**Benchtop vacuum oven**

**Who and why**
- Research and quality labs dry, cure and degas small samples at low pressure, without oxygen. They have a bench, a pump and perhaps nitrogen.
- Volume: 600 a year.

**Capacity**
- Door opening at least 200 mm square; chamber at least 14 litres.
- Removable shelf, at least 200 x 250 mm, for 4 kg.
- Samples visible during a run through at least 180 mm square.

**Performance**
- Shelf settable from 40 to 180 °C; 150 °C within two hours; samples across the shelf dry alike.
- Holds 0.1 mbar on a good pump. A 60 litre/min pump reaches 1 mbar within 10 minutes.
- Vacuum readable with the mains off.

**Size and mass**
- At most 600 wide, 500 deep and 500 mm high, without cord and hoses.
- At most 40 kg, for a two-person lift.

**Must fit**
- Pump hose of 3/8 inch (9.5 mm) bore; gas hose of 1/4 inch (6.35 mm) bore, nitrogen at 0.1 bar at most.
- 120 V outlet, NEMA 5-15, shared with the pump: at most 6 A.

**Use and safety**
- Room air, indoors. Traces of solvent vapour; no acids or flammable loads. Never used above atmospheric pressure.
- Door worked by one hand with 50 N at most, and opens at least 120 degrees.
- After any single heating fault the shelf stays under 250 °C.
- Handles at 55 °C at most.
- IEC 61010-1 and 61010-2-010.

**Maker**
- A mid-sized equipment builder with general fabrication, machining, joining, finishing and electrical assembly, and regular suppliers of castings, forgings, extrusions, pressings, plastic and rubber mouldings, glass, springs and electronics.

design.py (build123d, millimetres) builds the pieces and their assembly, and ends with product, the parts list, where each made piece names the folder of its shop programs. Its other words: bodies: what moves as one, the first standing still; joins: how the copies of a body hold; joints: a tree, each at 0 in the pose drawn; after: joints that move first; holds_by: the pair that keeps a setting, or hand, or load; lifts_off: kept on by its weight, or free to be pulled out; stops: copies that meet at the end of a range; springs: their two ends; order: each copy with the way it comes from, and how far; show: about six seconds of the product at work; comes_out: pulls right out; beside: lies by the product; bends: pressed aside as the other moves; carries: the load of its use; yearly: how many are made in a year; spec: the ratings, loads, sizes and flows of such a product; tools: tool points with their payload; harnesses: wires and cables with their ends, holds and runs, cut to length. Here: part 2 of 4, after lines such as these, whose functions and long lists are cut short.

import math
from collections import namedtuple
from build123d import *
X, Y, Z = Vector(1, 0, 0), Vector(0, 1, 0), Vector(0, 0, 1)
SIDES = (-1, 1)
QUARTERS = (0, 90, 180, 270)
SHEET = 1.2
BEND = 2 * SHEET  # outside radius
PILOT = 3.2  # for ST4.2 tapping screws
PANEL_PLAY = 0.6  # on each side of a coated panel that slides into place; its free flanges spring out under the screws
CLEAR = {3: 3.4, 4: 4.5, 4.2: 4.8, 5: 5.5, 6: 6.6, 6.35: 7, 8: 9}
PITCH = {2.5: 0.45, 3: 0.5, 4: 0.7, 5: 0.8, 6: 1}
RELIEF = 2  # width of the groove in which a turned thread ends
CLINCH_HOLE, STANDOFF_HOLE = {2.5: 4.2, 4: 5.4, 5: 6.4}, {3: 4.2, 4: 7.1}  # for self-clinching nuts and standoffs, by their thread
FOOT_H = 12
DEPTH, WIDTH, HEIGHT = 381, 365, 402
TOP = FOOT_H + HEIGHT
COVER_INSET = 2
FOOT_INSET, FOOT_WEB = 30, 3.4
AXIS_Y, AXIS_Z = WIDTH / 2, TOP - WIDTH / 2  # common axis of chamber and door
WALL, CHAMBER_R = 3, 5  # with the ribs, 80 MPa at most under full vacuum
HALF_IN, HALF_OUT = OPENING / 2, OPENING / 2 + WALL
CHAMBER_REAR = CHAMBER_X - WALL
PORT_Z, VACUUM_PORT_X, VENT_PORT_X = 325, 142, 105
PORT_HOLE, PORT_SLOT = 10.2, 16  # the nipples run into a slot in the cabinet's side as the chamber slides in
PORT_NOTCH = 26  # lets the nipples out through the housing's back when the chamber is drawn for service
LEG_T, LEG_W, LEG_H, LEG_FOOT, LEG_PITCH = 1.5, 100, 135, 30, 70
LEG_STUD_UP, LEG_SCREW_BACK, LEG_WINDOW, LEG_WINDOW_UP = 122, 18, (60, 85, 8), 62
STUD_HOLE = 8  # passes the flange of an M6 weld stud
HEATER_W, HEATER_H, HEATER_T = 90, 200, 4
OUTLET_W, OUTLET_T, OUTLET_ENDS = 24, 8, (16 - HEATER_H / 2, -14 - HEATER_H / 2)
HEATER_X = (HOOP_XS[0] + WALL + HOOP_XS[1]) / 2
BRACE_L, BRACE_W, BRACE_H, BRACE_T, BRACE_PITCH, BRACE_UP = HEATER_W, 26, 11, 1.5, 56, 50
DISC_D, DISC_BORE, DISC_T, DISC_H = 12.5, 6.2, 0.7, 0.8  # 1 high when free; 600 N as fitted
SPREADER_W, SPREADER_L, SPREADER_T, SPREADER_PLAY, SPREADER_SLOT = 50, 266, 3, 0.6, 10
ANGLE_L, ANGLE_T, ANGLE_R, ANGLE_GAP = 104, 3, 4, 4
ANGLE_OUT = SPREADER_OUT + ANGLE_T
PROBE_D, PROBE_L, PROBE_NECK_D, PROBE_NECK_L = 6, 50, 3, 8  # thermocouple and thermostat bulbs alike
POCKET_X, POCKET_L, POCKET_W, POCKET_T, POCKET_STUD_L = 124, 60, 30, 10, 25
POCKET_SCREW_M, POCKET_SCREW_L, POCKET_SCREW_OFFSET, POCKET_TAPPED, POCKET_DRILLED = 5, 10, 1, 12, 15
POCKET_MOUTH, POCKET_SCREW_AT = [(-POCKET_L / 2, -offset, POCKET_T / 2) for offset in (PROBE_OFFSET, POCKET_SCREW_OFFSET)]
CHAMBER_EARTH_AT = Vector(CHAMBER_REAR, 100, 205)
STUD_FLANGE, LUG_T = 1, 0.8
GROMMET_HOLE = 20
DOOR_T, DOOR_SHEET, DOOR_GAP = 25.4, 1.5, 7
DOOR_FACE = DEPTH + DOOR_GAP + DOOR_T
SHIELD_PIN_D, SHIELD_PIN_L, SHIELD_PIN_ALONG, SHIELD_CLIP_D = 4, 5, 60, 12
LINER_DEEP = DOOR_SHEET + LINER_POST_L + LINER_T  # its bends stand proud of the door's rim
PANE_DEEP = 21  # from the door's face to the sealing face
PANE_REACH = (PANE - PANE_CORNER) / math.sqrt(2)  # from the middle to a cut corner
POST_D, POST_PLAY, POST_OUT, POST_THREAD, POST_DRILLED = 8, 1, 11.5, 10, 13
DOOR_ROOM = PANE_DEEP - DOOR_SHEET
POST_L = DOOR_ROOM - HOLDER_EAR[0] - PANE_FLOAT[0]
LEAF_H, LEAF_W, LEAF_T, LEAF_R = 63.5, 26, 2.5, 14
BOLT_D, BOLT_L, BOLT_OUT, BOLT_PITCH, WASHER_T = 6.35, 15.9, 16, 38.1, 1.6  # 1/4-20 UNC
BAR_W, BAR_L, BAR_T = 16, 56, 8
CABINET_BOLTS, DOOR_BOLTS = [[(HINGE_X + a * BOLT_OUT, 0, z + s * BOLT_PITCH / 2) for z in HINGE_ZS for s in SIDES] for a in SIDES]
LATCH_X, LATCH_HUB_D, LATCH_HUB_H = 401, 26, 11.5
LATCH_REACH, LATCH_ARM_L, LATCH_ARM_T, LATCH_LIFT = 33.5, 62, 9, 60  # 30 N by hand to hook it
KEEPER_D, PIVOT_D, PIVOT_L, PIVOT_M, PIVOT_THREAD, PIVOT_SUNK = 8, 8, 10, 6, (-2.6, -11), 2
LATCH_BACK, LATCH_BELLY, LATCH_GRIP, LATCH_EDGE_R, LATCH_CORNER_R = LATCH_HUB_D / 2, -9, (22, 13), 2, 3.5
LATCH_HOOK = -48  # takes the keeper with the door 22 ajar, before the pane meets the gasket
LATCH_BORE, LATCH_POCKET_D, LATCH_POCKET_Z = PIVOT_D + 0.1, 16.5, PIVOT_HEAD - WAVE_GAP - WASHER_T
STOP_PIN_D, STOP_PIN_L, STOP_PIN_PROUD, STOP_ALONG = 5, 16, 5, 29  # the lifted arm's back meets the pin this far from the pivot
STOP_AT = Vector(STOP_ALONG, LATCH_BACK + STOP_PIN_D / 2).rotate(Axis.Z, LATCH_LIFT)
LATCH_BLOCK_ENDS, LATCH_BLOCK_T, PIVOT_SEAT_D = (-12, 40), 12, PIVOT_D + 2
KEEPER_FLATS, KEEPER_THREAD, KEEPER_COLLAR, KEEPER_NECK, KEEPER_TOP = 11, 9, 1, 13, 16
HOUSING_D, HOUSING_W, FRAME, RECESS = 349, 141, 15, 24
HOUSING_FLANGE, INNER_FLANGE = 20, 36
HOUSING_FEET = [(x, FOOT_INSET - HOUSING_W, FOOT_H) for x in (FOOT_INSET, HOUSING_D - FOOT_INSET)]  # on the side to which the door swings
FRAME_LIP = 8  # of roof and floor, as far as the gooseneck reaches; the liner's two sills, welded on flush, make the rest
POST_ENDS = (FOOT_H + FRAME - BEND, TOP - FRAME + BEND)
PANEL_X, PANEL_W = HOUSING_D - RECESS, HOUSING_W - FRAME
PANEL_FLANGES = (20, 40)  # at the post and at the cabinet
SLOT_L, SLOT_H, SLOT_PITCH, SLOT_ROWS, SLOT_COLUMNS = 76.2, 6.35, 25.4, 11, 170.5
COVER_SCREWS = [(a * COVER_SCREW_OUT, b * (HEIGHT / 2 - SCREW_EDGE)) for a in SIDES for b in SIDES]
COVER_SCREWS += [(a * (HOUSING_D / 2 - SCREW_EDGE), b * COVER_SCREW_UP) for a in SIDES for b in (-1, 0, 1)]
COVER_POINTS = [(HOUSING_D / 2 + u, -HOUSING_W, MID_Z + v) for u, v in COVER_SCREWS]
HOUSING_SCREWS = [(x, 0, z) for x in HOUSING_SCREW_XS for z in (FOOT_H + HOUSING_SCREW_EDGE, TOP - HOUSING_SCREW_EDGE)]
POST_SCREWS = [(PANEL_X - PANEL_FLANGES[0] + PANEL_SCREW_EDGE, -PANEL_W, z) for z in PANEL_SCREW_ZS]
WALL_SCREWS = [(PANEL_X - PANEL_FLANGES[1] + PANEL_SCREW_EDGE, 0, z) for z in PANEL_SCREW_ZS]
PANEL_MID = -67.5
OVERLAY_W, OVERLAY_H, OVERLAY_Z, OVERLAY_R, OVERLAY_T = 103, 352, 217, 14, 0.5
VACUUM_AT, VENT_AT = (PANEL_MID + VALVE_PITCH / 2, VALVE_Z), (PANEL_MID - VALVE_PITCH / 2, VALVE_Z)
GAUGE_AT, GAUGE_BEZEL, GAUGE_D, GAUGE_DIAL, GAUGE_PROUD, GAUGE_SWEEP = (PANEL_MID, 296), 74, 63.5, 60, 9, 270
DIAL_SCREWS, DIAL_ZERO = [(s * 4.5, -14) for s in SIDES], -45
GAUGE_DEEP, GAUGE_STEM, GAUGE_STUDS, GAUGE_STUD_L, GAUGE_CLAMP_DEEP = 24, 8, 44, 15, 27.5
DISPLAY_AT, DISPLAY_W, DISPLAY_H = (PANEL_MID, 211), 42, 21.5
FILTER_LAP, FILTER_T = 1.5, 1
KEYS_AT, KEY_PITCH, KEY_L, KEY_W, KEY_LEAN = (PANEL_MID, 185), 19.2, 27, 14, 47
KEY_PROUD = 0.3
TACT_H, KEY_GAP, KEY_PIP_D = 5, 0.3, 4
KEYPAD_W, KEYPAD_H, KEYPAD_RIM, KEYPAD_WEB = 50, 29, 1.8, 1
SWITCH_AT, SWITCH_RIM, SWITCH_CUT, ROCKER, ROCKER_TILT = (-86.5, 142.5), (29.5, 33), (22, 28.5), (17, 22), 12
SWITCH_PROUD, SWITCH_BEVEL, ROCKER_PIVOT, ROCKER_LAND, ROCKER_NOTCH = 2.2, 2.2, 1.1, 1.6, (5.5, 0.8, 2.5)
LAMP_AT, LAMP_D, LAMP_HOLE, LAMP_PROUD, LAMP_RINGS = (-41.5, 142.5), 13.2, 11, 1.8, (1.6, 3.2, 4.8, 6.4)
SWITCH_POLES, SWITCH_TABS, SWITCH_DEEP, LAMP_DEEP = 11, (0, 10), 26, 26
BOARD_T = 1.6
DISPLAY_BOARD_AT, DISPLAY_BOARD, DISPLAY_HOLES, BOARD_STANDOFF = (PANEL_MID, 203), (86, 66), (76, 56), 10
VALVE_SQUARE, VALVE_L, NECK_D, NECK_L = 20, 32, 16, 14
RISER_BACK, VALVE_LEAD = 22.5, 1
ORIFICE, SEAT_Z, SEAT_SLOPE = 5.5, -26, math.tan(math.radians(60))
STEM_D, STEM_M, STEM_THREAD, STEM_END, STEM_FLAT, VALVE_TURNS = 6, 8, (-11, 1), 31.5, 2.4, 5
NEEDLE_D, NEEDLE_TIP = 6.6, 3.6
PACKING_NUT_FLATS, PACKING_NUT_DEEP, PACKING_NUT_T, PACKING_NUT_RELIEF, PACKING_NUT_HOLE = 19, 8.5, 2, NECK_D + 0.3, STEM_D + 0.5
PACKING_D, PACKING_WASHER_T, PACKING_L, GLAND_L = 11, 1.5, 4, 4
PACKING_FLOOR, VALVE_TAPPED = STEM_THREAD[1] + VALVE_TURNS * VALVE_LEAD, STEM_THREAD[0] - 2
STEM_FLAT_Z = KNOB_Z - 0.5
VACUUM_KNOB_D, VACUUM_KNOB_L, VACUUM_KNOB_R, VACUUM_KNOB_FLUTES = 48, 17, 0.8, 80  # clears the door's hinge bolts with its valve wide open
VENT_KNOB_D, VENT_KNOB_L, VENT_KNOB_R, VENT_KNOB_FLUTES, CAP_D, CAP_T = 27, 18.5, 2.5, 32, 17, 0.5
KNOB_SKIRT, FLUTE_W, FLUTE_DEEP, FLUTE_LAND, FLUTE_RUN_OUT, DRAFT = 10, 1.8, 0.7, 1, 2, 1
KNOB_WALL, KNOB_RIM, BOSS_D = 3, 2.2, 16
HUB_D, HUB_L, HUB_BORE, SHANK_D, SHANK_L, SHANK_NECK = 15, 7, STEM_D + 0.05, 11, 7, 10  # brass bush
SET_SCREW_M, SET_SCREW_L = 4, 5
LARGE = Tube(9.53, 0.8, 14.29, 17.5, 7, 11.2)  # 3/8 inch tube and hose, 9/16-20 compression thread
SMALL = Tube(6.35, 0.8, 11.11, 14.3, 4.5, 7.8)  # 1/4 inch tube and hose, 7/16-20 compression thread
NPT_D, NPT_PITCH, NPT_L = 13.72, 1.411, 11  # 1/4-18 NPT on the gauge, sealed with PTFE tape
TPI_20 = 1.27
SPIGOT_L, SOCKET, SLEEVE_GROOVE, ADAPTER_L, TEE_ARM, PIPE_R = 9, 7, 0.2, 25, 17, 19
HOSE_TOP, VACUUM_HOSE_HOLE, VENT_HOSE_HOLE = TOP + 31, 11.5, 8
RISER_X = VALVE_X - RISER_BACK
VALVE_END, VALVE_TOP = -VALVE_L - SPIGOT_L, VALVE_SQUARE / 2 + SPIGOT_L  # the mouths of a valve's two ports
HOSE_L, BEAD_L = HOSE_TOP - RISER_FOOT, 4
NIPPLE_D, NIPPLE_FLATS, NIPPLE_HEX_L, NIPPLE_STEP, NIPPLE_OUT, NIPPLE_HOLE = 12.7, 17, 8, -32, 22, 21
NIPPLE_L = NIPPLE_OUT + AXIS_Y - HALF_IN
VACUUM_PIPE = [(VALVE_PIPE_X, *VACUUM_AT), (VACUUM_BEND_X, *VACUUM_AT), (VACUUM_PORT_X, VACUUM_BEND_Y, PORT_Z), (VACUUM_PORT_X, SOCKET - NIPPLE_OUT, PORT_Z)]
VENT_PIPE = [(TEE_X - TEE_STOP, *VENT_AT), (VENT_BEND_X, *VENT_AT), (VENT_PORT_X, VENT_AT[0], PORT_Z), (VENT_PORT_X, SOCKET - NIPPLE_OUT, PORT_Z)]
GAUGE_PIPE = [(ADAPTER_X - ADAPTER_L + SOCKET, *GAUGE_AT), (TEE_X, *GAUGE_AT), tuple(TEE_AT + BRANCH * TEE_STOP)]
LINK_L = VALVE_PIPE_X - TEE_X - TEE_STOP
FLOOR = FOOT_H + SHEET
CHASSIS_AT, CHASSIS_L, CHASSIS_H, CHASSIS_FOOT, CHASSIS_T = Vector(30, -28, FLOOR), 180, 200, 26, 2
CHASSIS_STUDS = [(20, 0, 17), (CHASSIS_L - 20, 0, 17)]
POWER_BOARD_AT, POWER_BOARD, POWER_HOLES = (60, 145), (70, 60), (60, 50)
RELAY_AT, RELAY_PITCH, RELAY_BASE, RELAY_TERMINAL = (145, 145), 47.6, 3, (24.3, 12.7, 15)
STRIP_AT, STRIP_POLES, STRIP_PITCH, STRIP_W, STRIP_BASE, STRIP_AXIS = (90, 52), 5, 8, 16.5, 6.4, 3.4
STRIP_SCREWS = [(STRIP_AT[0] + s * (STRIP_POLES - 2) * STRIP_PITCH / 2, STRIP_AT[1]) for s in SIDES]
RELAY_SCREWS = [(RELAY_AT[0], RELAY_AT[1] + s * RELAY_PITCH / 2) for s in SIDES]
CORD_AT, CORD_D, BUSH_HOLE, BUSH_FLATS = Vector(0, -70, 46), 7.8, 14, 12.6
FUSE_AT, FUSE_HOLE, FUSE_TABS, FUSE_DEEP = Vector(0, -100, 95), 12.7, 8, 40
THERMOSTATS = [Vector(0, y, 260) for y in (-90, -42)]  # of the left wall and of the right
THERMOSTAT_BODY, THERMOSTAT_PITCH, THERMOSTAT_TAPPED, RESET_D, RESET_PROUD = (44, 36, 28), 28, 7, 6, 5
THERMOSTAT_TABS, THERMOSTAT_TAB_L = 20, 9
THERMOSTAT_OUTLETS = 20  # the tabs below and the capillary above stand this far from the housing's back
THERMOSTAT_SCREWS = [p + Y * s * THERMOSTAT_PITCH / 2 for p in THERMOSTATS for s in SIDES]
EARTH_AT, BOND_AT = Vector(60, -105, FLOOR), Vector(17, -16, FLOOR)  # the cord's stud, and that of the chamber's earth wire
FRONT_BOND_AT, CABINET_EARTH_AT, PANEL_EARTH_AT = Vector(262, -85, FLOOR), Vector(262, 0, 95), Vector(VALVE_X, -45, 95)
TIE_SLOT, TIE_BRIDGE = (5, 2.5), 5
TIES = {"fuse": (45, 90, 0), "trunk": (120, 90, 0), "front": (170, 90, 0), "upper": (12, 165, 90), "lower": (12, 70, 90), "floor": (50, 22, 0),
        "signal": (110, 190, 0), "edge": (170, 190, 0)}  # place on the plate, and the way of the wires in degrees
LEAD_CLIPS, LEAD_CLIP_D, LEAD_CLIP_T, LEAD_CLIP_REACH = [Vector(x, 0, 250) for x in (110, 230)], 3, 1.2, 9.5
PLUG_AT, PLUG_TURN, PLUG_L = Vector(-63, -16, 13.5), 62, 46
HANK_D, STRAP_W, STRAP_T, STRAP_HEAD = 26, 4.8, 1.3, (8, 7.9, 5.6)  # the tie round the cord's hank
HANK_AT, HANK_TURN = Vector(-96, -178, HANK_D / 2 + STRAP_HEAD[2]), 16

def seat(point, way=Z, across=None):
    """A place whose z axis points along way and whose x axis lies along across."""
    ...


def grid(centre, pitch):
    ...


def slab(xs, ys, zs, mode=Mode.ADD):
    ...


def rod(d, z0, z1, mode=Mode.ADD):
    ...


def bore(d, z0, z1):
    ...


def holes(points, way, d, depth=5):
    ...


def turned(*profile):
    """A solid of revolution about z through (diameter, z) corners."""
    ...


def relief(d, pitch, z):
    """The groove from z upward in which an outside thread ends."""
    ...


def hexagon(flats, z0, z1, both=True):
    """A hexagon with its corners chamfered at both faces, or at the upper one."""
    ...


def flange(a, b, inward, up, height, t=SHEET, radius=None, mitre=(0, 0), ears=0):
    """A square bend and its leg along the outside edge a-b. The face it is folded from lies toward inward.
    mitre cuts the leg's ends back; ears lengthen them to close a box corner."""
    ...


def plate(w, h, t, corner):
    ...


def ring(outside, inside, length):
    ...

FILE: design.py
def make_latch_block():
    """z = 0 lies on the door's rim; the pivot's shoulder seats in the counterbore."""
    with BuildPart() as block:
        slab((-BAR_W / 2, BAR_W / 2), LATCH_BLOCK_ENDS, (-LATCH_BLOCK_T, 0))
        CounterBoreHole(PIVOT_M / 2, PIVOT_SEAT_D / 2, PIVOT_SUNK)
        holes([STOP_AT], Z, STOP_PIN_D, LATCH_BLOCK_T)
    return block.part


def latch_bosses():
    with BuildSketch() as bosses:
        Circle(LATCH_HUB_D / 2)
        with Locations((LATCH_ARM_L - 3, LATCH_BACK - LATCH_GRIP[1] / 2)):
            SlotOverall(*LATCH_GRIP)  # thumb grip
    return bosses.sketch


def latch_outline():
    """The arm lies along +x; its straight slot draws the keeper in and bottoms on it at dead centre."""
    slot, under_grip = KEEPER_D / 2, LATCH_BACK - LATCH_GRIP[1]
    with BuildSketch() as arm:
        Polygon((0, LATCH_BELLY), (LATCH_REACH - 9, LATCH_BELLY), (LATCH_REACH - slot, slot), (LATCH_REACH + slot, slot), (LATCH_REACH + slot, LATCH_HOOK), (LATCH_REACH + 12, LATCH_HOOK),
                (LATCH_REACH + 17, under_grip), (LATCH_ARM_L, under_grip), (LATCH_ARM_L, LATCH_BACK), (0, LATCH_BACK), align=None)
        add(latch_bosses())
        fillet(arm.vertices().filter_by(lambda v: 1 < v.X < LATCH_REACH + 18 and v.Y < LATCH_BACK - 1), LATCH_CORNER_R)
    return arm.sketch


def make_latch_handle():
    with BuildPart() as handle:
        extrude(latch_outline(), amount=LATCH_ARM_T)
        extrude(latch_bosses(), amount=LATCH_HUB_H)
        fillet(handle.edges().group_by(Axis.Z)[-1], LATCH_EDGE_R)
        bore(LATCH_BORE, 0, LATCH_HUB_H)
        bore(LATCH_POCKET_D, LATCH_POCKET_Z, LATCH_HUB_H)
    return handle.part


def make_latch_keeper():
    with BuildPart() as keeper:
        rod(6, -KEEPER_THREAD, 0)
        chamfer(keeper.edges().sort_by(Axis.Z)[0], 0.7)
        relief(6, PITCH[6], -RELIEF)
        rod(KEEPER_FLATS - 0.5, 0, KEEPER_COLLAR)
        rod(KEEPER_D, 0, KEEPER_NECK)
        add(hexagon(KEEPER_FLATS, KEEPER_NECK, KEEPER_TOP, both=False))
    return keeper.part


# Control housing


def housing_end(z, inside):
    """Roof or floor of the housing: three flanges, and a lip that turns back to frame the panel."""
    y0, y1, x1, lip = BEND - HOUSING_W, -BEND, HOUSING_D - BEND, FRAME - BEND
    ears = SHEET - 0.15
    with BuildPart() as end:
        slab((BEND, x1), (y0, y1), (z, z + inside.Z * SHEET))
        add(flange((BEND, -HOUSING_W, z), (x1, -HOUSING_W, z), Y, inside, HOUSING_FLANGE, ears=ears))
        add(flange((BEND, 0, z), (x1, 0, z), -Y, inside, INNER_FLANGE, ears=ears))
        beyond = (z + inside.Z * lip, z + inside.Z * INNER_FLANGE)
        slab((HOUSING_D - HOUSING_FLANGE, HOUSING_D), (-HOUSING_W, y0), beyond, Mode.SUBTRACT)  # for the post
        slab((PANEL_X - PANEL_FLANGES[1] - 2, HOUSING_D), (y1, 0), beyond, Mode.SUBTRACT)  # for the panel's flange
        add(flange((0, y0, z), (0, y1, z), X, inside, HOUSING_FLANGE, ears=ears))
        add(flange((HOUSING_D, y0, z), (HOUSING_D, y1, z), -X, inside, lip, ears=ears))
        add(flange((HOUSING_D, 0.2 - PANEL_W, z + inside.Z * FRAME), (HOUSING_D, y1, z + inside.Z * FRAME), -inside, -X, FRAME_LIP))
        holes(COVER_POINTS, Y, PILOT)
        holes(HOUSING_SCREWS, Y, CLEAR[4.2])
    return end.part


def make_housing_top():
    with BuildPart() as top:
        add(housing_end(TOP, -Z))
        holes([(RISER_X, VACUUM_AT[0], TOP)], Z, VACUUM_HOSE_HOLE)
        holes([(RISER_X, VENT_AT[0], TOP)], Z, VENT_HOSE_HOLE)
    return top.part


def make_housing_bottom():
    with BuildPart() as bottom:
        add(housing_end(FOOT_H, Z))
        holes([CHASSIS_AT + (u, -w, 0) for u, _, w in CHASSIS_STUDS], Z, 4)  # M4 clinch studs
        holes(HOUSING_FEET, Z, CLINCH_HOLE[5])
    return bottom.part


def make_recess_liner():
    """The recess's side wall, folded out into the frame's upright face and in into two sills."""
    x1, y, z0, z1 = HOUSING_D - FRAME_LIP, -PANEL_W - SHEET, FOOT_H + FRAME - SHEET, TOP - FRAME + SHEET
    with BuildPart() as liner:
        slab((PANEL_X - PANEL_FLANGES[0], x1), (y, -PANEL_W), (z0 + BEND, z1 - BEND))
        slab((x1, HOUSING_D - BEND), (y, -PANEL_W), POST_ENDS)
        add(flange(*[(HOUSING_D, -PANEL_W, z) for z in POST_ENDS], -X, -Y, FRAME))
        for z, way in ((z0, Z), (z1, -Z)):
            slab((x1, x1 + SHEET), (y, -PANEL_W), [z + s * (BEND + SHEET / 2) for s in SIDES], Mode.SUBTRACT)  # bend relief
            add(flange((PANEL_X - SHEET, y, z), (x1, y, z), way, Y, -y - BEND))
        holes(POST_SCREWS, Y, CLEAR[4.2])
    return liner.part


def make_housing_back():
    z0, z1 = FOOT_H + HOUSING_FLANGE, TOP - HOUSING_FLANGE
    with BuildPart() as back:
        slab((0, SHEET), (BEND - HOUSING_W, -0.3), (z0, z1))
        add(flange((0, -HOUSING_W, z0), (0, -HOUSING_W, z1), Y, X, HOUSING_FLANGE))
        holes(COVER_POINTS, Y, PILOT)
        holes([FUSE_AT], X, FUSE_HOLE)
        holes(THERMOSTATS, X, RESET_D + 1)
        holes(THERMOSTAT_SCREWS, X, CLEAR[4])
        slab((0, SHEET), (-PORT_NOTCH, 0), [PORT_Z + s * PORT_NOTCH / 2 for s in SIDES], Mode.SUBTRACT)
        with BuildSketch(Plane(CORD_AT, x_dir=Y, z_dir=X)):
            Circle(BUSH_HOLE / 2)
            Rectangle(BUSH_HOLE, BUSH_FLATS, mode=Mode.INTERSECT)
        extrude(amount=SHEET, mode=Mode.SUBTRACT)
    return back.part


def make_housing_post():
    """An angle that laps behind the frame's upright face and takes the cover's front screws."""
    front = HOUSING_D - SHEET
    with BuildPart() as post:
        slab((HOUSING_D - HOUSING_FLANGE, front - BEND), (-HOUSING_W, SHEET - HOUSING_W), POST_ENDS)
        add(flange(*[(front, -HOUSING_W, z) for z in POST_ENDS], -X, Y, FRAME - BEND))
        holes(COVER_POINTS, Y, PILOT)
    return post.part


def make_side_cover():
    with BuildPart() as cover:
        with BuildSketch():
            Rectangle(HOUSING_D - 2 * COVER_INSET, HEIGHT - 2 * COVER_INSET)
            with GridLocations(SLOT_COLUMNS, SLOT_PITCH, 2, SLOT_ROWS):
                Rectangle(SLOT_L, SLOT_H, mode=Mode.SUBTRACT)
            with Locations(*COVER_SCREWS):
                Circle(CLEAR[4.2] / 2, mode=Mode.SUBTRACT)
        extrude(amount=SHEET)
    return cover.part


def make_chassis_plate():
    with BuildPart() as chassis:
        slab((0, CHASSIS_L), (2 * CHASSIS_T, CHASSIS_H), (0, CHASSIS_T))
        fillet(chassis.edges().filter_by(Axis.Z).group_by(Axis.Y)[-1], 4)
        add(flange((0, 0), (CHASSIS_L, 0), Y, Z, CHASSIS_FOOT, CHASSIS_T))
        holes(CHASSIS_STUDS, Y, CLEAR[4])
        holes(grid(POWER_BOARD_AT, POWER_HOLES), Z, STANDOFF_HOLE[3])
        holes(RELAY_SCREWS, Z, CLINCH_HOLE[4])
        holes(STRIP_SCREWS, Z, CLINCH_HOLE[2.5])
        with BuildSketch():  # a cable tie goes round the bridge between each pair of slots
            with Locations(*[Location((u, v), turn) for u, v, turn in TIES.values()]), GridLocations(1, TIE_BRIDGE + TIE_SLOT[1], 1, 2):
                Rectangle(*TIE_SLOT)
        extrude(amount=CHASSIS_T, mode=Mode.SUBTRACT)
    return chassis.part


# Control panel


def key_outlines(play):
    with BuildSketch() as keys:
        with GridLocations(KEY_PITCH, 1, 2, 1):
            Ellipse(KEY_L / 2 + play, KEY_W / 2 + play, rotation=KEY_LEAN)
    return keys.sketch


def panel_openings(snap_room=0):
    with BuildSketch() as openings:
        with Locations(VACUUM_AT, VENT_AT):
            Circle(NECK_D / 2 + 0.2)
        with Locations(GAUGE_AT):
            Circle(GAUGE_D / 2 + 0.5)
        with Locations(LAMP_AT):
            Circle(LAMP_HOLE / 2 + snap_room)
        with Locations(SWITCH_AT):
            Rectangle(*(size + 2 * snap_room for size in SWITCH_CUT))
        with Locations(KEYS_AT):
            add(key_outlines(0.2))
    return openings.sketch


def make_control_panel():
    y0, y1, z0, z1 = PANEL_PLAY - PANEL_W, -PANEL_PLAY, FOOT_H + FRAME + PANEL_PLAY, TOP - FRAME - PANEL_PLAY
    with BuildPart() as panel:
        slab((y0 + BEND, y1 - BEND), (z0, z1), (-SHEET, 0))
        add(flange((y0, z0), (y0, z1), X, -Z, PANEL_FLANGES[0]))
        add(flange((y1, z0), (y1, z1), -X, -Z, PANEL_FLANGES[1]))
        with BuildSketch():
            add(panel_openings())
            with Locations(DISPLAY_AT):
                RectangleRounded(DISPLAY_W + 2 * FILTER_LAP + 0.4, DISPLAY_H + 2 * FILTER_LAP + 0.4, 2)
        extrude(amount=-SHEET, mode=Mode.SUBTRACT)
        holes(grid(DISPLAY_BOARD_AT, DISPLAY_HOLES), Z, STANDOFF_HOLE[3])
        holes([(y, z, x - PANEL_X) for x, y, z in POST_SCREWS], X, PILOT)
        holes([(y, z, x - PANEL_X) for x, y, z in WALL_SCREWS], X, CLEAR[4.2])
    return panel.part


def make_overlay():
    with BuildPart() as overlay:
        with BuildSketch():
            with Locations((PANEL_MID, OVERLAY_Z)):
                RectangleRounded(OVERLAY_W, OVERLAY_H, OVERLAY_R)
            add(panel_openings(0.65), mode=Mode.SUBTRACT)
            with Locations(DISPLAY_AT):
                RectangleRounded(DISPLAY_W, DISPLAY_H, 1.5, mode=Mode.SUBTRACT)
        extrude(amount=OVERLAY_T)
    return overlay.part


def make_display_filter():
    return plate(DISPLAY_W + 2 * FILTER_LAP, DISPLAY_H + 2 * FILTER_LAP, FILTER_T, 2)


def make_keypad():
    """Its rim stands on the display board (z = 0) and its web lies behind the panel; a pip under each key meets a tact switch."""
    height = BOARD_STANDOFF - SHEET
    with BuildPart() as keypad:
        add(plate(KEYPAD_W, KEYPAD_H, height, 3))
        add(plate(KEYPAD_W - 2 * KEYPAD_RIM, KEYPAD_H - 2 * KEYPAD_RIM, height - KEYPAD_WEB, 1.5), mode=Mode.SUBTRACT)
        with BuildSketch(Plane.XY.offset(height)):
            add(key_outlines(0))
        extrude(amount=SHEET + OVERLAY_T + KEY_PROUD)
        with GridLocations(KEY_PITCH, 1, 2, 1):
            rod(KEY_PIP_D, TACT_H + KEY_GAP, height)
    return keypad.part

def bare_board(size, pitch):
    with BuildPart() as board:
        add(plate(*size, BOARD_T, 2))
        holes(grid((0, 0), pitch), Z, 3.2)
    return board.part


def make_display_board():
    return bare_board(DISPLAY_BOARD, DISPLAY_HOLES)


def make_power_board():
    return bare_board(POWER_BOARD, POWER_HOLES)


# Valves and pipework


def on_seat(d):
    """The point at diameter d of the needle's 60 degree cone, as it shuts on the edge of the reamed orifice."""
    return d, SEAT_Z + (d - ORIFICE) / 2 * SEAT_SLOPE


def valve_body(tube):
    """One piece with both its compression ends: behind to the chamber, above to the hose tube."""
    half, core = VALVE_SQUARE / 2, STEM_M - VALVE_LEAD
    with BuildPart() as body:
        slab((-half, half), (-half, half), (-VALVE_L, 0))
        rod(NECK_D, 0, NECK_L)  # M16x1
        chamfer(body.edges().sort_by(Axis.Z)[-1], 0.7)
        relief(NECK_D, VALVE_LEAD, 0)
        with Locations(*VALVE_PORTS):
            add(relieved_spigot(tube._replace(bore=ORIFICE)))
        add(turned((0, NECK_L), (PACKING_D + 0.6, NECK_L), (PACKING_D, NECK_L - 0.8), (PACKING_D, PACKING_FLOOR), (STEM_M, PACKING_FLOOR), (STEM_M, VALVE_TAPPED), (core, VALVE_TAPPED),
                   (core, SEAT_Z), (ORIFICE, SEAT_Z), (ORIFICE, -VALVE_L), (0, -VALVE_L)), mode=Mode.SUBTRACT)
        holes([(0, half, -RISER_BACK)], Y, ORIFICE, half)
    return body.part


def make_vacuum_valve_body():
    return valve_body(LARGE)


def make_vent_valve_body():
    return valve_body(SMALL)


def make_valve_stem():
    low, high = STEM_THREAD
    with BuildPart() as stem:
        add(turned((0, on_seat(NEEDLE_TIP)[1]), on_seat(NEEDLE_TIP), on_seat(NEEDLE_D), (NEEDLE_D, low - 0.7), (STEM_M, low), (STEM_M, high - 0.5), (STEM_M - 1, high),
                   (STEM_D, high), (STEM_D, STEM_END - 0.5), (STEM_D - 1, STEM_END), (0, STEM_END)))
        slab((-STEM_D, STEM_D), (-STEM_D, -STEM_FLAT), (STEM_FLAT_Z, STEM_END), Mode.SUBTRACT)
    return stem.part


def make_packing_washer():
    return ring(PACKING_D - 0.1, STEM_D + 0.2, PACKING_WASHER_T)


def make_packing():
    return ring(PACKING_D, STEM_D - 0.05, PACKING_L)


def make_gland():
    return ring(PACKING_D - 0.1, STEM_D + 0.1, GLAND_L)


def make_packing_nut():
    """z = 0 is the face that presses the gland."""
    with BuildPart() as nut:
        add(hexagon(PACKING_NUT_FLATS, -PACKING_NUT_DEEP, PACKING_NUT_T))
        bore(NECK_D, -PACKING_NUT_DEEP, 0)
        bore(PACKING_NUT_RELIEF, -RELIEF, 0)
        bore(PACKING_NUT_HOLE, 0, PACKING_NUT_T)
    return nut.part


def flute():
    """A round-rooted V groove of the knobs' straight knurl: it runs out at z = 0 and widens upward for draft."""
    with BuildPart() as groove:
        for z, across in ((0, 0.1), (FLUTE_RUN_OUT, FLUTE_W - 0.1), (KNOB_SKIRT, FLUTE_W + 0.1)):
            with BuildSketch(Plane.XY.offset(z)) as section:
                RegularPolygon(across / 2, 4)
                fillet(section.vertices().sort_by(Axis.X)[0], across / 4)
        loft(ruled=True)
    return groove.part


def knob(d, length, edge_r, flutes):
    """A fluted shell of even wall, moulded over the bush; the mould parts at the skirt's rear edge."""
    taper, skirt, under = 2 * math.tan(math.radians(DRAFT)), length - KNOB_SKIRT, length - KNOB_WALL
    inner, neck_end = d - 2 * KNOB_RIM, HUB_L + RELIEF
    with BuildPart() as body:
        add(turned((0, HUB_L + SHANK_L), (SHANK_D, HUB_L + SHANK_L), (SHANK_D, neck_end), (SHANK_NECK, neck_end), (SHANK_NECK, HUB_L), (BOSS_D, HUB_L),
                   (BOSS_D + 0.6 * taper * (under - HUB_L), under), (inner - taper * (under - skirt), under), (inner, skirt), (d, skirt), (d - taper * KNOB_SKIRT, length), (0, length)))
        fillet(body.edges().filter_by(GeomType.CIRCLE).sort_by(Axis.Z)[-1], edge_r)
        fillet(body.edges().filter_by(GeomType.CIRCLE).filter_by_position(Axis.Z, under - 0.1, under + 0.1), KNOB_WALL / 4)
        with PolarLocations(0, flutes, 180 / flutes), Locations(Location(((d + FLUTE_W) / 2 - FLUTE_DEEP, 0, skirt + FLUTE_LAND), (0, -DRAFT, 0))):
            add(flute(), mode=Mode.SUBTRACT)
    return body.part


def make_vacuum_knob():
    return knob(VACUUM_KNOB_D, VACUUM_KNOB_L, VACUUM_KNOB_R, VACUUM_KNOB_FLUTES)


def make_vent_knob():
    with BuildPart() as body:
        add(knob(VENT_KNOB_D, VENT_KNOB_L, VENT_KNOB_R, VENT_KNOB_FLUTES))
        add(turned((0, VENT_KNOB_L - CAP_T), (CAP_D + 0.2, VENT_KNOB_L - CAP_T), (CAP_D + 2, VENT_KNOB_L), (0, VENT_KNOB_L)), mode=Mode.SUBTRACT)  # dished for the cap
    return body.part


def make_knob_bush():
    """The knob is moulded into its knurl and its neck; its set screw bears on the stem's flat."""
    with BuildPart() as bush:
        rod(HUB_D, 0, HUB_L)
        chamfer(bush.edges().sort_by(Axis.Z)[0], 0.5)
        rod(SHANK_NECK, HUB_L, HUB_L + RELIEF)
        rod(SHANK_D, HUB_L + RELIEF, HUB_L + SHANK_L)  # straight knurl
        bore(HUB_BORE, 0, HUB_L + SHANK_L)
        with Locations(seat((0, 0, HUB_L / 2), -Y)):
            bore(SET_SCREW_M, 0, HUB_D)
    return bush.part


def make_knob_cap():
    with BuildPart() as cap:
        rod(CAP_D, 0, CAP_T)
    return cap.part


def spigot_outside(tube):
    return [(tube.thread - 1.6, 0), (tube.thread, -0.8), (tube.thread, -SPIGOT_L)]


def spigot_inside(tube):
    """The cone for the sleeve, and the socket for the tube."""
    return [(tube.d + 2, 0), (tube.d + 0.15, -2.5), (tube.d + 0.15, -SOCKET)]


def spigot(tube):
    """The male end of a compression joint, with its mouth on z = 0."""
    return turned((tube.bore, -SPIGOT_L), *reversed(spigot_outside(tube)), *spigot_inside(tube), (tube.bore, -SOCKET))


def relieved_spigot(tube):
    with BuildPart() as end:
        add(spigot(tube))
        relief(tube.thread, TPI_20, -SPIGOT_L)
    return end.part


def nipple(tube):
    """Reaches through the insulation, from the chamber's wall to a compression end in the control housing."""
    with BuildPart() as body:
        rod(NIPPLE_D, WALL - NIPPLE_L, -SPIGOT_L)
        rod(PORT_HOLE - 0.2, -NIPPLE_L, WALL - NIPPLE_L)  # welded flush on the vacuum side
        add(hexagon(NIPPLE_FLATS, -SPIGOT_L - NIPPLE_HEX_L, -SPIGOT_L))
        bore(tube.bore, NIPPLE_STEP, 0)
        add(turned((0, -NIPPLE_L), (LARGE.bore, -NIPPLE_L), (LARGE.bore, NIPPLE_STEP), (0, NIPPLE_STEP + 0.3 * LARGE.bore)), mode=Mode.SUBTRACT)
        add(relieved_spigot(tube))
    return body.part


def make_vacuum_nipple():
    return nipple(LARGE)


def make_vent_nipple():
    return nipple(SMALL)


def hose_tube(tube):
    r = tube.d / 2
    with BuildPart() as body:
        with BuildSketch(Plane.XZ):
            with BuildLine():
                Polyline((r, HOSE_L - BEAD_L), (r, 0.3), (r - 0.3, 0), (tube.bore / 2, 0), (tube.bore / 2, HOSE_L), (r - 0.3, HOSE_L))
                ThreePointArc((r - 0.3, HOSE_L), (tube.bead / 2, HOSE_L - 0.55 * BEAD_L), (r, HOSE_L - BEAD_L))
            make_face()
        revolve(axis=Axis.Z)
        with Locations((0, 0, SOCKET - RELIEF)):  # the sleeve's nose is swaged into this groove
            add(ring(tube.bead, tube.d - 2 * SLEEVE_GROOVE, RELIEF), mode=Mode.SUBTRACT)
    return body.part


def make_vacuum_hose_tube():
    return hose_tube(LARGE)


def make_vent_hose_tube():
    return hose_tube(SMALL)


def bent_pipe(corners, tube):
    """Built from its first corner."""
    points = [Vector(p) - Vector(corners[0]) for p in corners]
    with BuildPart() as pipe:
        with BuildLine() as centre:
            FilletPolyline(*points, radius=PIPE_R)
        with BuildSketch(Plane(origin=points[0], z_dir=points[1])):
            Circle(tube.d / 2)
            Circle(tube.d / 2 - tube.wall, mode=Mode.SUBTRACT)
        sweep(path=centre.wire())
    return pipe.part


def make_vacuum_pipe():
    return bent_pipe(VACUUM_PIPE, LARGE)


def make_vent_pipe():
    return bent_pipe(VENT_PIPE, SMALL)


def make_gauge_pipe():
    return bent_pipe(GAUGE_PIPE, SMALL)


def make_vent_link():
    return ring(SMALL.d, SMALL.d - 2 * SMALL.wall, LINK_L)


# Bought fittings and instruments


def make_gauge_adapter():
    with BuildPart() as body:
        add(hexagon(19, 0, ADAPTER_L - SPIGOT_L))
        bore(NPT_D, 0, NPT_L)
        bore(SMALL.bore, 0, ADAPTER_L)
        with Locations((0, 0, ADAPTER_L)):
            add(spigot(SMALL))
    return body.part


def make_tee():
    reach = TEE_ARM - SPIGOT_L
    with BuildPart() as tee:
        slab((-6.5, reach), (-6.5, 6.5), (-reach, reach))
        with Locations(*[seat(way * TEE_ARM, way) for way in (Z, -Z, X)]):
            add(spigot(SMALL))
        bore(SMALL.bore, -reach, reach)
        with Locations(seat((0, 0, 0), X)):
            bore(SMALL.bore - 0.5, 0, reach)
    return tee.part


def make_compression_nut(tube):
    """With its captive sleeve, as swaged on the tube; z = 0 is the fitting's mouth."""
    with BuildPart() as nut:
        add(hexagon(tube.flats, -6.5, 5.5))
        bore(tube.thread, -6.5, 1)
        add(turned((0, -2), (tube.d + 0.52, -2), (tube.d + 2, 0), (tube.d + 2, 1), (0, 1)))
        bore(tube.d, -3, 5.5)
    return nut.part


def make_gauge_window():
    with BuildPart() as window:
        rod(GAUGE_DIAL + 2, GAUGE_PROUD - 2.3, GAUGE_PROUD - 0.8)
    return window.part


def make_gauge_case():
    stem_end = -GAUGE_DEEP - GAUGE_STEM
    with BuildPart() as case:
        add(turned((0, -GAUGE_DEEP), (GAUGE_D, -GAUGE_DEEP), (GAUGE_D, 0), (GAUGE_BEZEL, 0), (GAUGE_BEZEL, 1.5), (GAUGE_BEZEL - 3, 3), (GAUGE_D + 3, 3.5), (GAUGE_D + 2, GAUGE_PROUD - 1),
                   (GAUGE_D, GAUGE_PROUD), (GAUGE_DIAL, GAUGE_PROUD), (GAUGE_DIAL, 3), (0, 3)))
        add(make_gauge_window(), mode=Mode.SUBTRACT)
        rod(1.5, 3, 6)  # pointer's arbor
        slab((-7, 7), (-7, 7), (stem_end, -GAUGE_DEEP))
        rod(NPT_D, stem_end - NPT_L, stem_end)
        bore(3, stem_end - NPT_L, stem_end)
        with GridLocations(GAUGE_STUDS, 1, 2, 1):
            rod(4, -GAUGE_DEEP - GAUGE_STUD_L, -GAUGE_DEEP)
        with Locations(*DIAL_SCREWS):
            rod(2, 3, 3.5)  # dial screws
            rod(3.2, 3.5, 4.3)
    return case.part


def make_gauge_dial():
    with BuildPart() as dial:
        with BuildSketch(Plane.XY.offset(3)):
            Circle(GAUGE_DIAL / 2)
            Circle(1.5, mode=Mode.SUBTRACT)
            with Locations(*DIAL_SCREWS):
                Circle(1, mode=Mode.SUBTRACT)
            with PolarLocations(24, 31, DIAL_ZERO, GAUGE_SWEEP, endpoint=True):
                Rectangle(2.5, 0.4, mode=Mode.SUBTRACT)
            with PolarLocations(23.5, 7, DIAL_ZERO, GAUGE_SWEEP, endpoint=True):
                Rectangle(5, 0.8, mode=Mode.SUBTRACT)
        extrude(amount=0.5)
    return dial.part


def make_gauge_pointer():
    with BuildPart() as pointer:
        with BuildSketch(Plane.XY.offset(5)):
            Polygon((-13, -2), (0, -1.2), (25, -0.25), (25, 0.25), (0, 1.2), (-13, 2), align=None, rotation=DIAL_ZERO)
            Circle(3.2)
            Circle(0.78, mode=Mode.SUBTRACT)
        extrude(amount=0.6)
    return pointer.part


def make_gauge_clamp():
    back, half = -GAUGE_CLAMP_DEEP, GAUGE_D / 2 + 4
    with BuildPart() as clamp:
        slab((3 - half, half - 3), (-13, 13), (back, back + 1.5))
        for s in SIDES:
            add(flange((s * half, -13, back), (s * half, 13, back), X * -s, Z, -back - SHEET - OVERLAY_T, 1.5))
        slab((-7.5, 7.5), (-7.5, 7.5), (back, 0), Mode.SUBTRACT)
        holes([(s * GAUGE_STUDS / 2, 0, back) for s in SIDES], Z, CLEAR[4])
    return clamp.part


# Bought electrical parts


def make_switch_housing():
    with BuildPart() as housing:
        for z, inset in ((0, 0), (0.6, 0), (SWITCH_PROUD, SWITCH_BEVEL)):
            with BuildSketch(Plane.XY.offset(z)):
                RectangleRounded(*(size - 2 * inset for size in SWITCH_RIM), 1)
        loft(ruled=True)
        with Locations((0, 0, -8.5)):
            Box(SWITCH_CUT[0] - 0.3, SWITCH_CUT[1] - 0.3, 17)
        with BuildSketch(Plane.YZ):  # snap wedges
            end = SWITCH_CUT[1] / 2
            Polygon((end - 0.2, -11), (end + 0.6, -3), (end, -SHEET - OVERLAY_T), (end - 0.2, -SHEET - OVERLAY_T), align=None)
            mirror(about=Plane.YZ)
        extrude(amount=5, both=True)
        with Locations((0, 0, -1)):
            Box(ROCKER[0] + 0.4, ROCKER[1] + 0.6, 9, mode=Mode.SUBTRACT)
        holes([(0, 0, ROCKER_PIVOT)], X, 1.3, ROCKER[0] / 2 + 1.1)
        with Locations(*[(s * SWITCH_POLES / 2, y, 4.5 - SWITCH_DEEP) for s in SIDES for y in SWITCH_TABS]):
            Box(6.3, 0.8, 9)
    return housing.part


def make_switch_rocker():
    r = ROCKER[1] / 2
    rise = 1.5 + r * math.tan(math.radians(ROCKER_TILT))
    with BuildPart() as rocker:
        with BuildSketch(Plane.YZ):
            Circle(r)
            Polygon((0, 1.5), (ROCKER_LAND - r, rise), (-r, rise - 1), (-r, -2), (r, -2), (r, rise - 1), (r - ROCKER_LAND, rise), align=None, rotation=ROCKER_TILT, mode=Mode.INTERSECT)
        extrude(amount=ROCKER[0] / 2, both=True)
        Cylinder(0.6, ROCKER[0] + 2, rotation=(0, 90, 0))
        with Locations((0, r)):
            Box(*ROCKER_NOTCH, align=(Align.CENTER, Align.MAX, Align.MIN), mode=Mode.SUBTRACT)
    return rocker.part


def make_heat_lamp():
    grip = -SHEET - OVERLAY_T
    with BuildPart() as lamp:
        add(turned((0, -LAMP_DEEP), (9, -LAMP_DEEP), (LAMP_HOLE - 0.2, -9), (LAMP_HOLE + 0.8, grip - 0.6), (LAMP_HOLE - 0.2, grip), (LAMP_HOLE - 0.2, 0), (LAMP_D, 0), (LAMP_D, 0.8),
                   (LAMP_D - 2.5, LAMP_PROUD), (0, LAMP_PROUD)))
        for d in LAMP_RINGS:
            add(turned((d - 0.8, LAMP_PROUD), (d, LAMP_PROUD - 0.2), (d, LAMP_PROUD)), mode=Mode.SUBTRACT)
    return lamp.part


def make_heater():
    with BuildPart() as heater:
        add(plate(HEATER_W, HEATER_H, HEATER_T, 3))
        holes(grid((0, 0), (BRACE_PITCH, 2 * BRACE_UP)), Z, STUD_HOLE)
    return heater.part


def make_heater_outlet():
    """The heater's ceramic cold end, which carries its two leads clear of the hot sheath."""
    with BuildPart() as outlet:
        slab((-OUTLET_W / 2, OUTLET_W / 2), OUTLET_ENDS, (HEATER_T, HEATER_T + OUTLET_T))
        fillet(outlet.edges().filter_by(Axis.Y).group_by(Axis.Z)[-1], 2)
    return outlet.part


def make_thermostat():
    """The switch of a capillary limit thermostat. It lies on z = 0 inside the housing's back, and only its plastic reset button stands outside."""
    with BuildPart() as thermostat:
        add(plate(*THERMOSTAT_BODY, 3))
        rod(RESET_D, -SHEET - RESET_PROUD, 0)
        fillet(thermostat.edges().sort_by(Axis.Z)[0], 1)
        holes([(s * THERMOSTAT_PITCH / 2, 0) for s in SIDES], Z, 4, THERMOSTAT_TAPPED)
        with Locations(*[(s * THERMOSTAT_TABS / 2, -(THERMOSTAT_BODY[1] + THERMOSTAT_TAB_L) / 2, THERMOSTAT_OUTLETS) for s in SIDES]):
            Box(6.3, THERMOSTAT_TAB_L, 0.8)
    return thermostat.part


def make_probe():
    """The sheath of the thermocouple or a thermostat's bulb; its lead or capillary leaves through the neck."""
    with BuildPart() as probe:
        rod(PROBE_D, -PROBE_L, 0)
        fillet(probe.edges().sort_by(Axis.Z)[0], 0.5)
        rod(PROBE_NECK_D, 0, PROBE_NECK_L)
    return probe.part


def make_relay():
    """Mains terminals at -x, control terminals at +x."""
    along, across, floor = RELAY_TERMINAL
    with BuildPart() as relay:
        add(plate(60, 45, 23, 2))
        for end, size in ((-1, 4), (1, 3)):
            slab((end * (RELAY_PITCH / 2 - 5), end * 30), (-5, 5), (RELAY_BASE, 23), Mode.SUBTRACT)
            for s in SIDES:
                with Locations((end * along, s * across, floor)):
                    slab((-6, 6), (-5.5, 5.5), (0, 8), Mode.SUBTRACT)
                    rod(size, 0, LUG_T)
                    rod(2 * size, LUG_T, LUG_T + 0.7 * size)
        holes([(s * RELAY_PITCH / 2, 0) for s in SIDES], Z, CLEAR[4])
    return relay.part


def make_terminal_strip():
    with BuildPart() as strip:
        Box(STRIP_POLES * STRIP_PITCH - 3, 5.1, STRIP_BASE, align=(Align.CENTER, Align.CENTER, Align.MIN))
        with GridLocations(STRIP_PITCH, 1, STRIP_POLES, 1):
            slab((-3.5, 3.5), (-STRIP_W / 2, STRIP_W / 2), (0, STRIP_BASE))
            with Locations((0, -4.2), (0, 4.2)):
                rod(6.1, 0, 13)
                bore(4.5, 11.5, 13)
            holes([(0, 0, STRIP_AXIS)], Y, 2.8, 9)
        with GridLocations(STRIP_PITCH, 1, STRIP_POLES - 1, 1):
            bore(2.7, 0, 13)
    return strip.part


def make_fuse_holder():
    with BuildPart() as holder:
        add(turned((0, -32), (10.5, -32), (10.5, -10), (12, -10), (12, 0), (16, 0), (16, 2.5), (13, 2.5), (12.5, 10), (0, 10)))
        slab((-0.5, 0.5), (-7, 7), (8.5, 10), Mode.SUBTRACT)
        with Locations(*[(0, s * FUSE_TABS / 2, 4 - FUSE_DEEP) for s in SIDES]):
            Box(4.8, 0.5, 8)
    return holder.part


def make_cord_bush():
    with BuildPart() as bush:
        add(turned((0, -10.8), (BUSH_HOLE - 1.8, -10.8), (BUSH_HOLE + 1, -SHEET - 0.1), (BUSH_HOLE - 0.2, -SHEET - 0.1), (BUSH_HOLE - 0.2, 0), (0, 0)))
        Box(2 * BUSH_HOLE, BUSH_FLATS - 0.2, 30, mode=Mode.INTERSECT)
        with BuildSketch():
            Circle(8.5)
            Rectangle(17, 15, mode=Mode.INTERSECT)
        extrude(amount=7.2)
        fillet(bush.faces().sort_by(Axis.Z)[-1].edges(), 0.8)
        bore(CORD_D - 0.2, -11, 8)
        slab((-9, 9), (-0.15, 0.15), (-11, 0), Mode.SUBTRACT)
    return bush.part


def make_plug_body():
    """The cord leaves at z = 0; the face that meets the outlet is z = PLUG_L."""
    with BuildPart() as plug:
        with BuildSketch(Plane.XY.offset(20)):
            RectangleRounded(17, 16, 5)
        with BuildSketch(Plane.XY.offset(PLUG_L - 5)):
            RectangleRounded(26, 27, 7.8)
        loft()
        extrude(plug.faces().sort_by(Axis.Z)[-1], amount=5)
        add(turned((0, 0), (12, 0), (13, 20), (0, 20)))
    return plug.part


def make_plug_contacts():
    with BuildPart() as contacts:  # NEMA 5-15P
        with Locations((-6.35, 5.2, 8.75), (6.35, 5.2, 8.75)):
            Box(1.5, 6.35, 17.5)
        with Locations((0, -6.7)):
            rod(4.75, 0, 20.6)
    return contacts.part


def make_cord_tie():
    with BuildPart() as strap:
        rod(HANK_D + 2 * STRAP_T, -STRAP_W / 2, STRAP_W / 2)
        bore(HANK_D, -STRAP_W / 2, STRAP_W / 2)
        with Locations(seat((0, -HANK_D / 2), -Y, X)):
            add(plate(*STRAP_HEAD, 1.5))
    return strap.part


def make_grommet():
    return turned((15, 2), (24, 2), (25, 0), (GROMMET_HOLE, 0), (GROMMET_HOLE, -SHEET), (23, -SHEET), (20, -SHEET - 2), (15, -SHEET - 2))


def make_lead_clip():
    """The lead runs along y; the screw lies toward +x."""
    r, t = LEAD_CLIP_D / 2, LEAD_CLIP_T
    with BuildPart() as clip:
        with BuildSketch(Plane.XZ):
            Rectangle(LEAD_CLIP_REACH + 5, 2 * t, align=Align.MIN)
            with Locations((0, r + t)):
                Circle(r + t)
                Circle(r, mode=Mode.SUBTRACT)
        extrude(amount=5, both=True)
        holes([(LEAD_CLIP_REACH, 0)], Z, 4.4)
    return clip.part


def make_foot():
    with BuildPart() as foot:
        add(turned((0, 0), (25, 0), (21, -FOOT_H), (0, -FOOT_H)))
        fillet(foot.edges().filter_by(GeomType.CIRCLE).sort_by(Axis.Z)[0], 1.2)
        bore(5.3, -FOOT_H, 0)
        bore(11, -FOOT_H, -FOOT_WEB)
    return foot.part


# Fasteners


def shank(d, length):
    return turned((0, 0), (d, 0), (d, 0.12 * d - length), (0.77 * d, -length), (0, -length))


def make_pan_screw(d, length):
    head, height = {2.5: (5, 2.1), 3: (5.6, 2.4), 4: (8, 3.1), 5: (9.5, 3.7)}[d]
    with BuildPart() as screw:
        rod(head, 0, height)
        fillet(screw.edges().sort_by(Axis.Z)[-1], 0.55 * height)
        with PolarLocations(0, 2, angular_range=180):
            slab((-0.5 * d, 0.5 * d), (-0.11 * d, 0.11 * d), (0.4 * height, height), Mode.SUBTRACT)
        add(shank(d, length))
    return screw.part


def make_sheet_screw():
    with BuildPart() as screw:
        add(turned((0, -9.5), (0.8, -9.5), (4.2, -6.2), (4.2, 0), (8.8, 0), (8.8, 0.6), (7.5, 0.9), (0, 0.9)))
        add(hexagon(6.35, 0.3, 3.7))
        bore(4.8, 3.2, 3.7)
    return screw.part


def make_hinge_bolt():
    with BuildPart() as bolt:
        add(hexagon(11.1, 0, 4))
        add(shank(BOLT_D, BOLT_L))
    return bolt.part


def make_pocket_screw():
    with BuildPart() as screw:
        add(turned((0, 0), (11.8, 0), (11.8, 1), (8, 1.8), (0, 1.8)))
        add(hexagon(8, 1, 5.4, both=False))
        add(shank(POCKET_SCREW_M, POCKET_SCREW_L))
    return screw.part


def make_shoulder_screw():
    (neck, tip), top = PIVOT_THREAD, PIVOT_L + 5.5
    with BuildPart() as screw:
        add(turned((0, tip), (PIVOT_M - 1, tip), (PIVOT_M, tip + 0.5), (PIVOT_M, neck), (4.6, neck), (4.6, 0), (PIVOT_D, 0), (PIVOT_D, PIVOT_L), (13, PIVOT_L), (13, top), (0, top)))
        with BuildSketch(Plane.XY.offset(top)):
            RegularPolygon(2, 6, major_radius=False)
        extrude(amount=-3.3, mode=Mode.SUBTRACT)
    return screw.part


def make_set_screw():
    with BuildPart() as screw:
        add(shank(SET_SCREW_M, SET_SCREW_L))
        with BuildSketch():
            RegularPolygon(SET_SCREW_M / 4, 6, major_radius=False)
        extrude(amount=-2, mode=Mode.SUBTRACT)
    return screw.part


def make_nut(d):
    flats, height = {4: (7, 3.2), 6: (10, 5.2), 12: (15, 3), NECK_D: (20, 3)}[d]
    with BuildPart() as nut:
        add(hexagon(flats, 0, height))
        bore(d, 0, height)
    return nut.part


def make_toothed_nut():
    """M4, on its captive lock washer."""
    with BuildPart() as nut:
        rod(8.5, 0, 0.5)
        with PolarLocations(4.25, 10):
            bore(1.2, 0, 0.5)
        add(hexagon(7, 0.5, 3.7))
        bore(4, 0, 3.7)
    return nut.part


def make_thumb_nut():
    return turned((4, 0), (8, 0), (8, 5.2), (16, 5.2), (16, 9.2), (4, 9.2))


def make_clinch_nut(d):
    neck, (body, height) = CLINCH_HOLE[d], {2.5: (6.3, 1.5), 4: (7.9, 2), 5: (8.7, 2)}[d]
    return turned((d, -0.9), (neck, -0.9), (neck, 0), (body, 0), (body, height), (d, height))


def make_weld_stud(d, length):
    return turned((0, 0), (d + 1.5, 0), (d + 1.5, STUD_FLANGE), (d, STUD_FLANGE), (d, length - 0.4), (d - 0.8, length), (0, length))


def make_disc_spring():
    return turned((DISC_D, 0), (DISC_D, DISC_T), (DISC_BORE, DISC_H), (DISC_BORE, DISC_H - DISC_T))


def make_shield_clip():
    with BuildPart() as clip:
        add(turned((SHIELD_CLIP_D, 0), (SHIELD_CLIP_D, 0.2), (8, 0.2), (SHIELD_PIN_D, 1.2), (SHIELD_PIN_D, 0.9), (8, 0)))
        with PolarLocations(0, 3, angular_range=180):
            slab((-3.8, 3.8), (-0.2, 0.2), (0, 1.2), Mode.SUBTRACT)
    return clip.part


def make_plain_pin(d, length):
    return turned((0, 0), (d, 0), (d, length - 0.4), (d - 0.8, length), (0, length))


# Places
ON_DOOR = seat((DOOR_FACE, AXIS_Y, AXIS_Z), X, Y)
ON_LINER = ON_DOOR * seat((0, 0, -LINER_DEEP), -Z, X)
IN_DOOR = ON_DOOR * seat((0, 0, -DOOR_SHEET), -Z, X)
ON_PANEL = seat((PANEL_X, 0, 0), X, Y)
ON_CHASSIS = seat(CHASSIS_AT, -Y, X)
ON_GAUGE = ON_PANEL * Pos(*GAUGE_AT, OVERLAY_T)
ON_SWITCH = ON_PANEL * Pos(*SWITCH_AT, OVERLAY_T)
ON_LATCH = seat((LATCH_X, WIDTH, AXIS_Z), Y, -X)
ON_THERMOSTATS = [seat(p + X * SHEET, X, Y) for p in THERMOSTATS]
PLUG_WAY = X.rotate(Axis.Z, PLUG_TURN)
ON_PLUG = seat(PLUG_AT, PLUG_WAY, Z.cross(PLUG_WAY))
HANK_WAY = Y.rotate(Axis.Z, HANK_TURN)
ON_HANK = seat(HANK_AT, HANK_WAY, Z.cross(HANK_WAY))
VALVES = [ON_PANEL * Pos(*at, -SHEET) for at in (VACUUM_AT, VENT_AT)]
STEMS = [VALVES[0] * Pos(0, 0, VALVE_TURNS * VALVE_LEAD), VALVES[1]]
VALVE_PORTS = [seat((0, 0, VALVE_END), -Z, X), seat((0, VALVE_TOP, -RISER_BACK), Y, X)]
NIPPLES = [seat((x, -NIPPLE_OUT, PORT_Z), -Y, X) for x in (VACUUM_PORT_X, VENT_PORT_X)]
WALL_WAYS = (-Y, Y, Z, -Z)
WALLS = [seat(Vector(HEATER_X, AXIS_Y, AXIS_Z) + way * HALF_OUT, way, X) for way in WALL_WAYS]
HEATERS = [seat((HEATER_X, AXIS_Y + s * ANGLE_OUT, AXIS_Z), Y * s, X * -s) for s in SIDES]
BRACE_SEATS = [wall * Pos(0, 0, SPREADER_T + ANGLE_T + heater) for wall, heater in zip(WALLS, (HEATER_T, HEATER_T, 0, 0))]
BRACE_STUDS = [Pos(p) for p in grid((0, 0), (BRACE_PITCH, 2 * BRACE_UP))]
POCKETS = [WALLS[k] * Pos(POCKET_X - HEATER_X, s * BRACE_UP, SPREADER_T) for k, s in ((0, 1), (0, -1), (1, -1))]  # upper left, lower left, upper right

THERMOCOUPLE, *BULBS = [pocket * seat(POCKET_MOUTH, -X) for pocket in POCKETS]
LEG_STUDS = [seat((CHAMBER_REAR, AXIS_Y + s * LEG_PITCH / 2, FLOOR + LEG_STUD_UP), -X) for s in SIDES]
EARTH_STUDS = [seat(CHAMBER_EARTH_AT, -X), seat(EARTH_AT), seat(BOND_AT), seat(FRONT_BOND_AT), seat(CABINET_EARTH_AT, -Y), seat(PANEL_EARTH_AT, -X)]
CORNERS = [ON_DOOR * Rot(0, 0, 45 + a) * Pos(PANE_REACH, 0, -PANE_DEEP) for a in QUARTERS]
POST_TIPS = [corner * seat((POST_OUT, 0, DOOR_ROOM - POST_L), -Z) for corner in CORNERS]
HINGE_BOLTS = [seat(p, -Y, X) * Pos(0, 0, LEAF_T) for p in CABINET_BOLTS + DOOR_BOLTS]


def on_axis(x, turn=0):
    return seat((x, AXIS_Y, AXIS_Z), X, Y) * Rot(0, 0, turn)
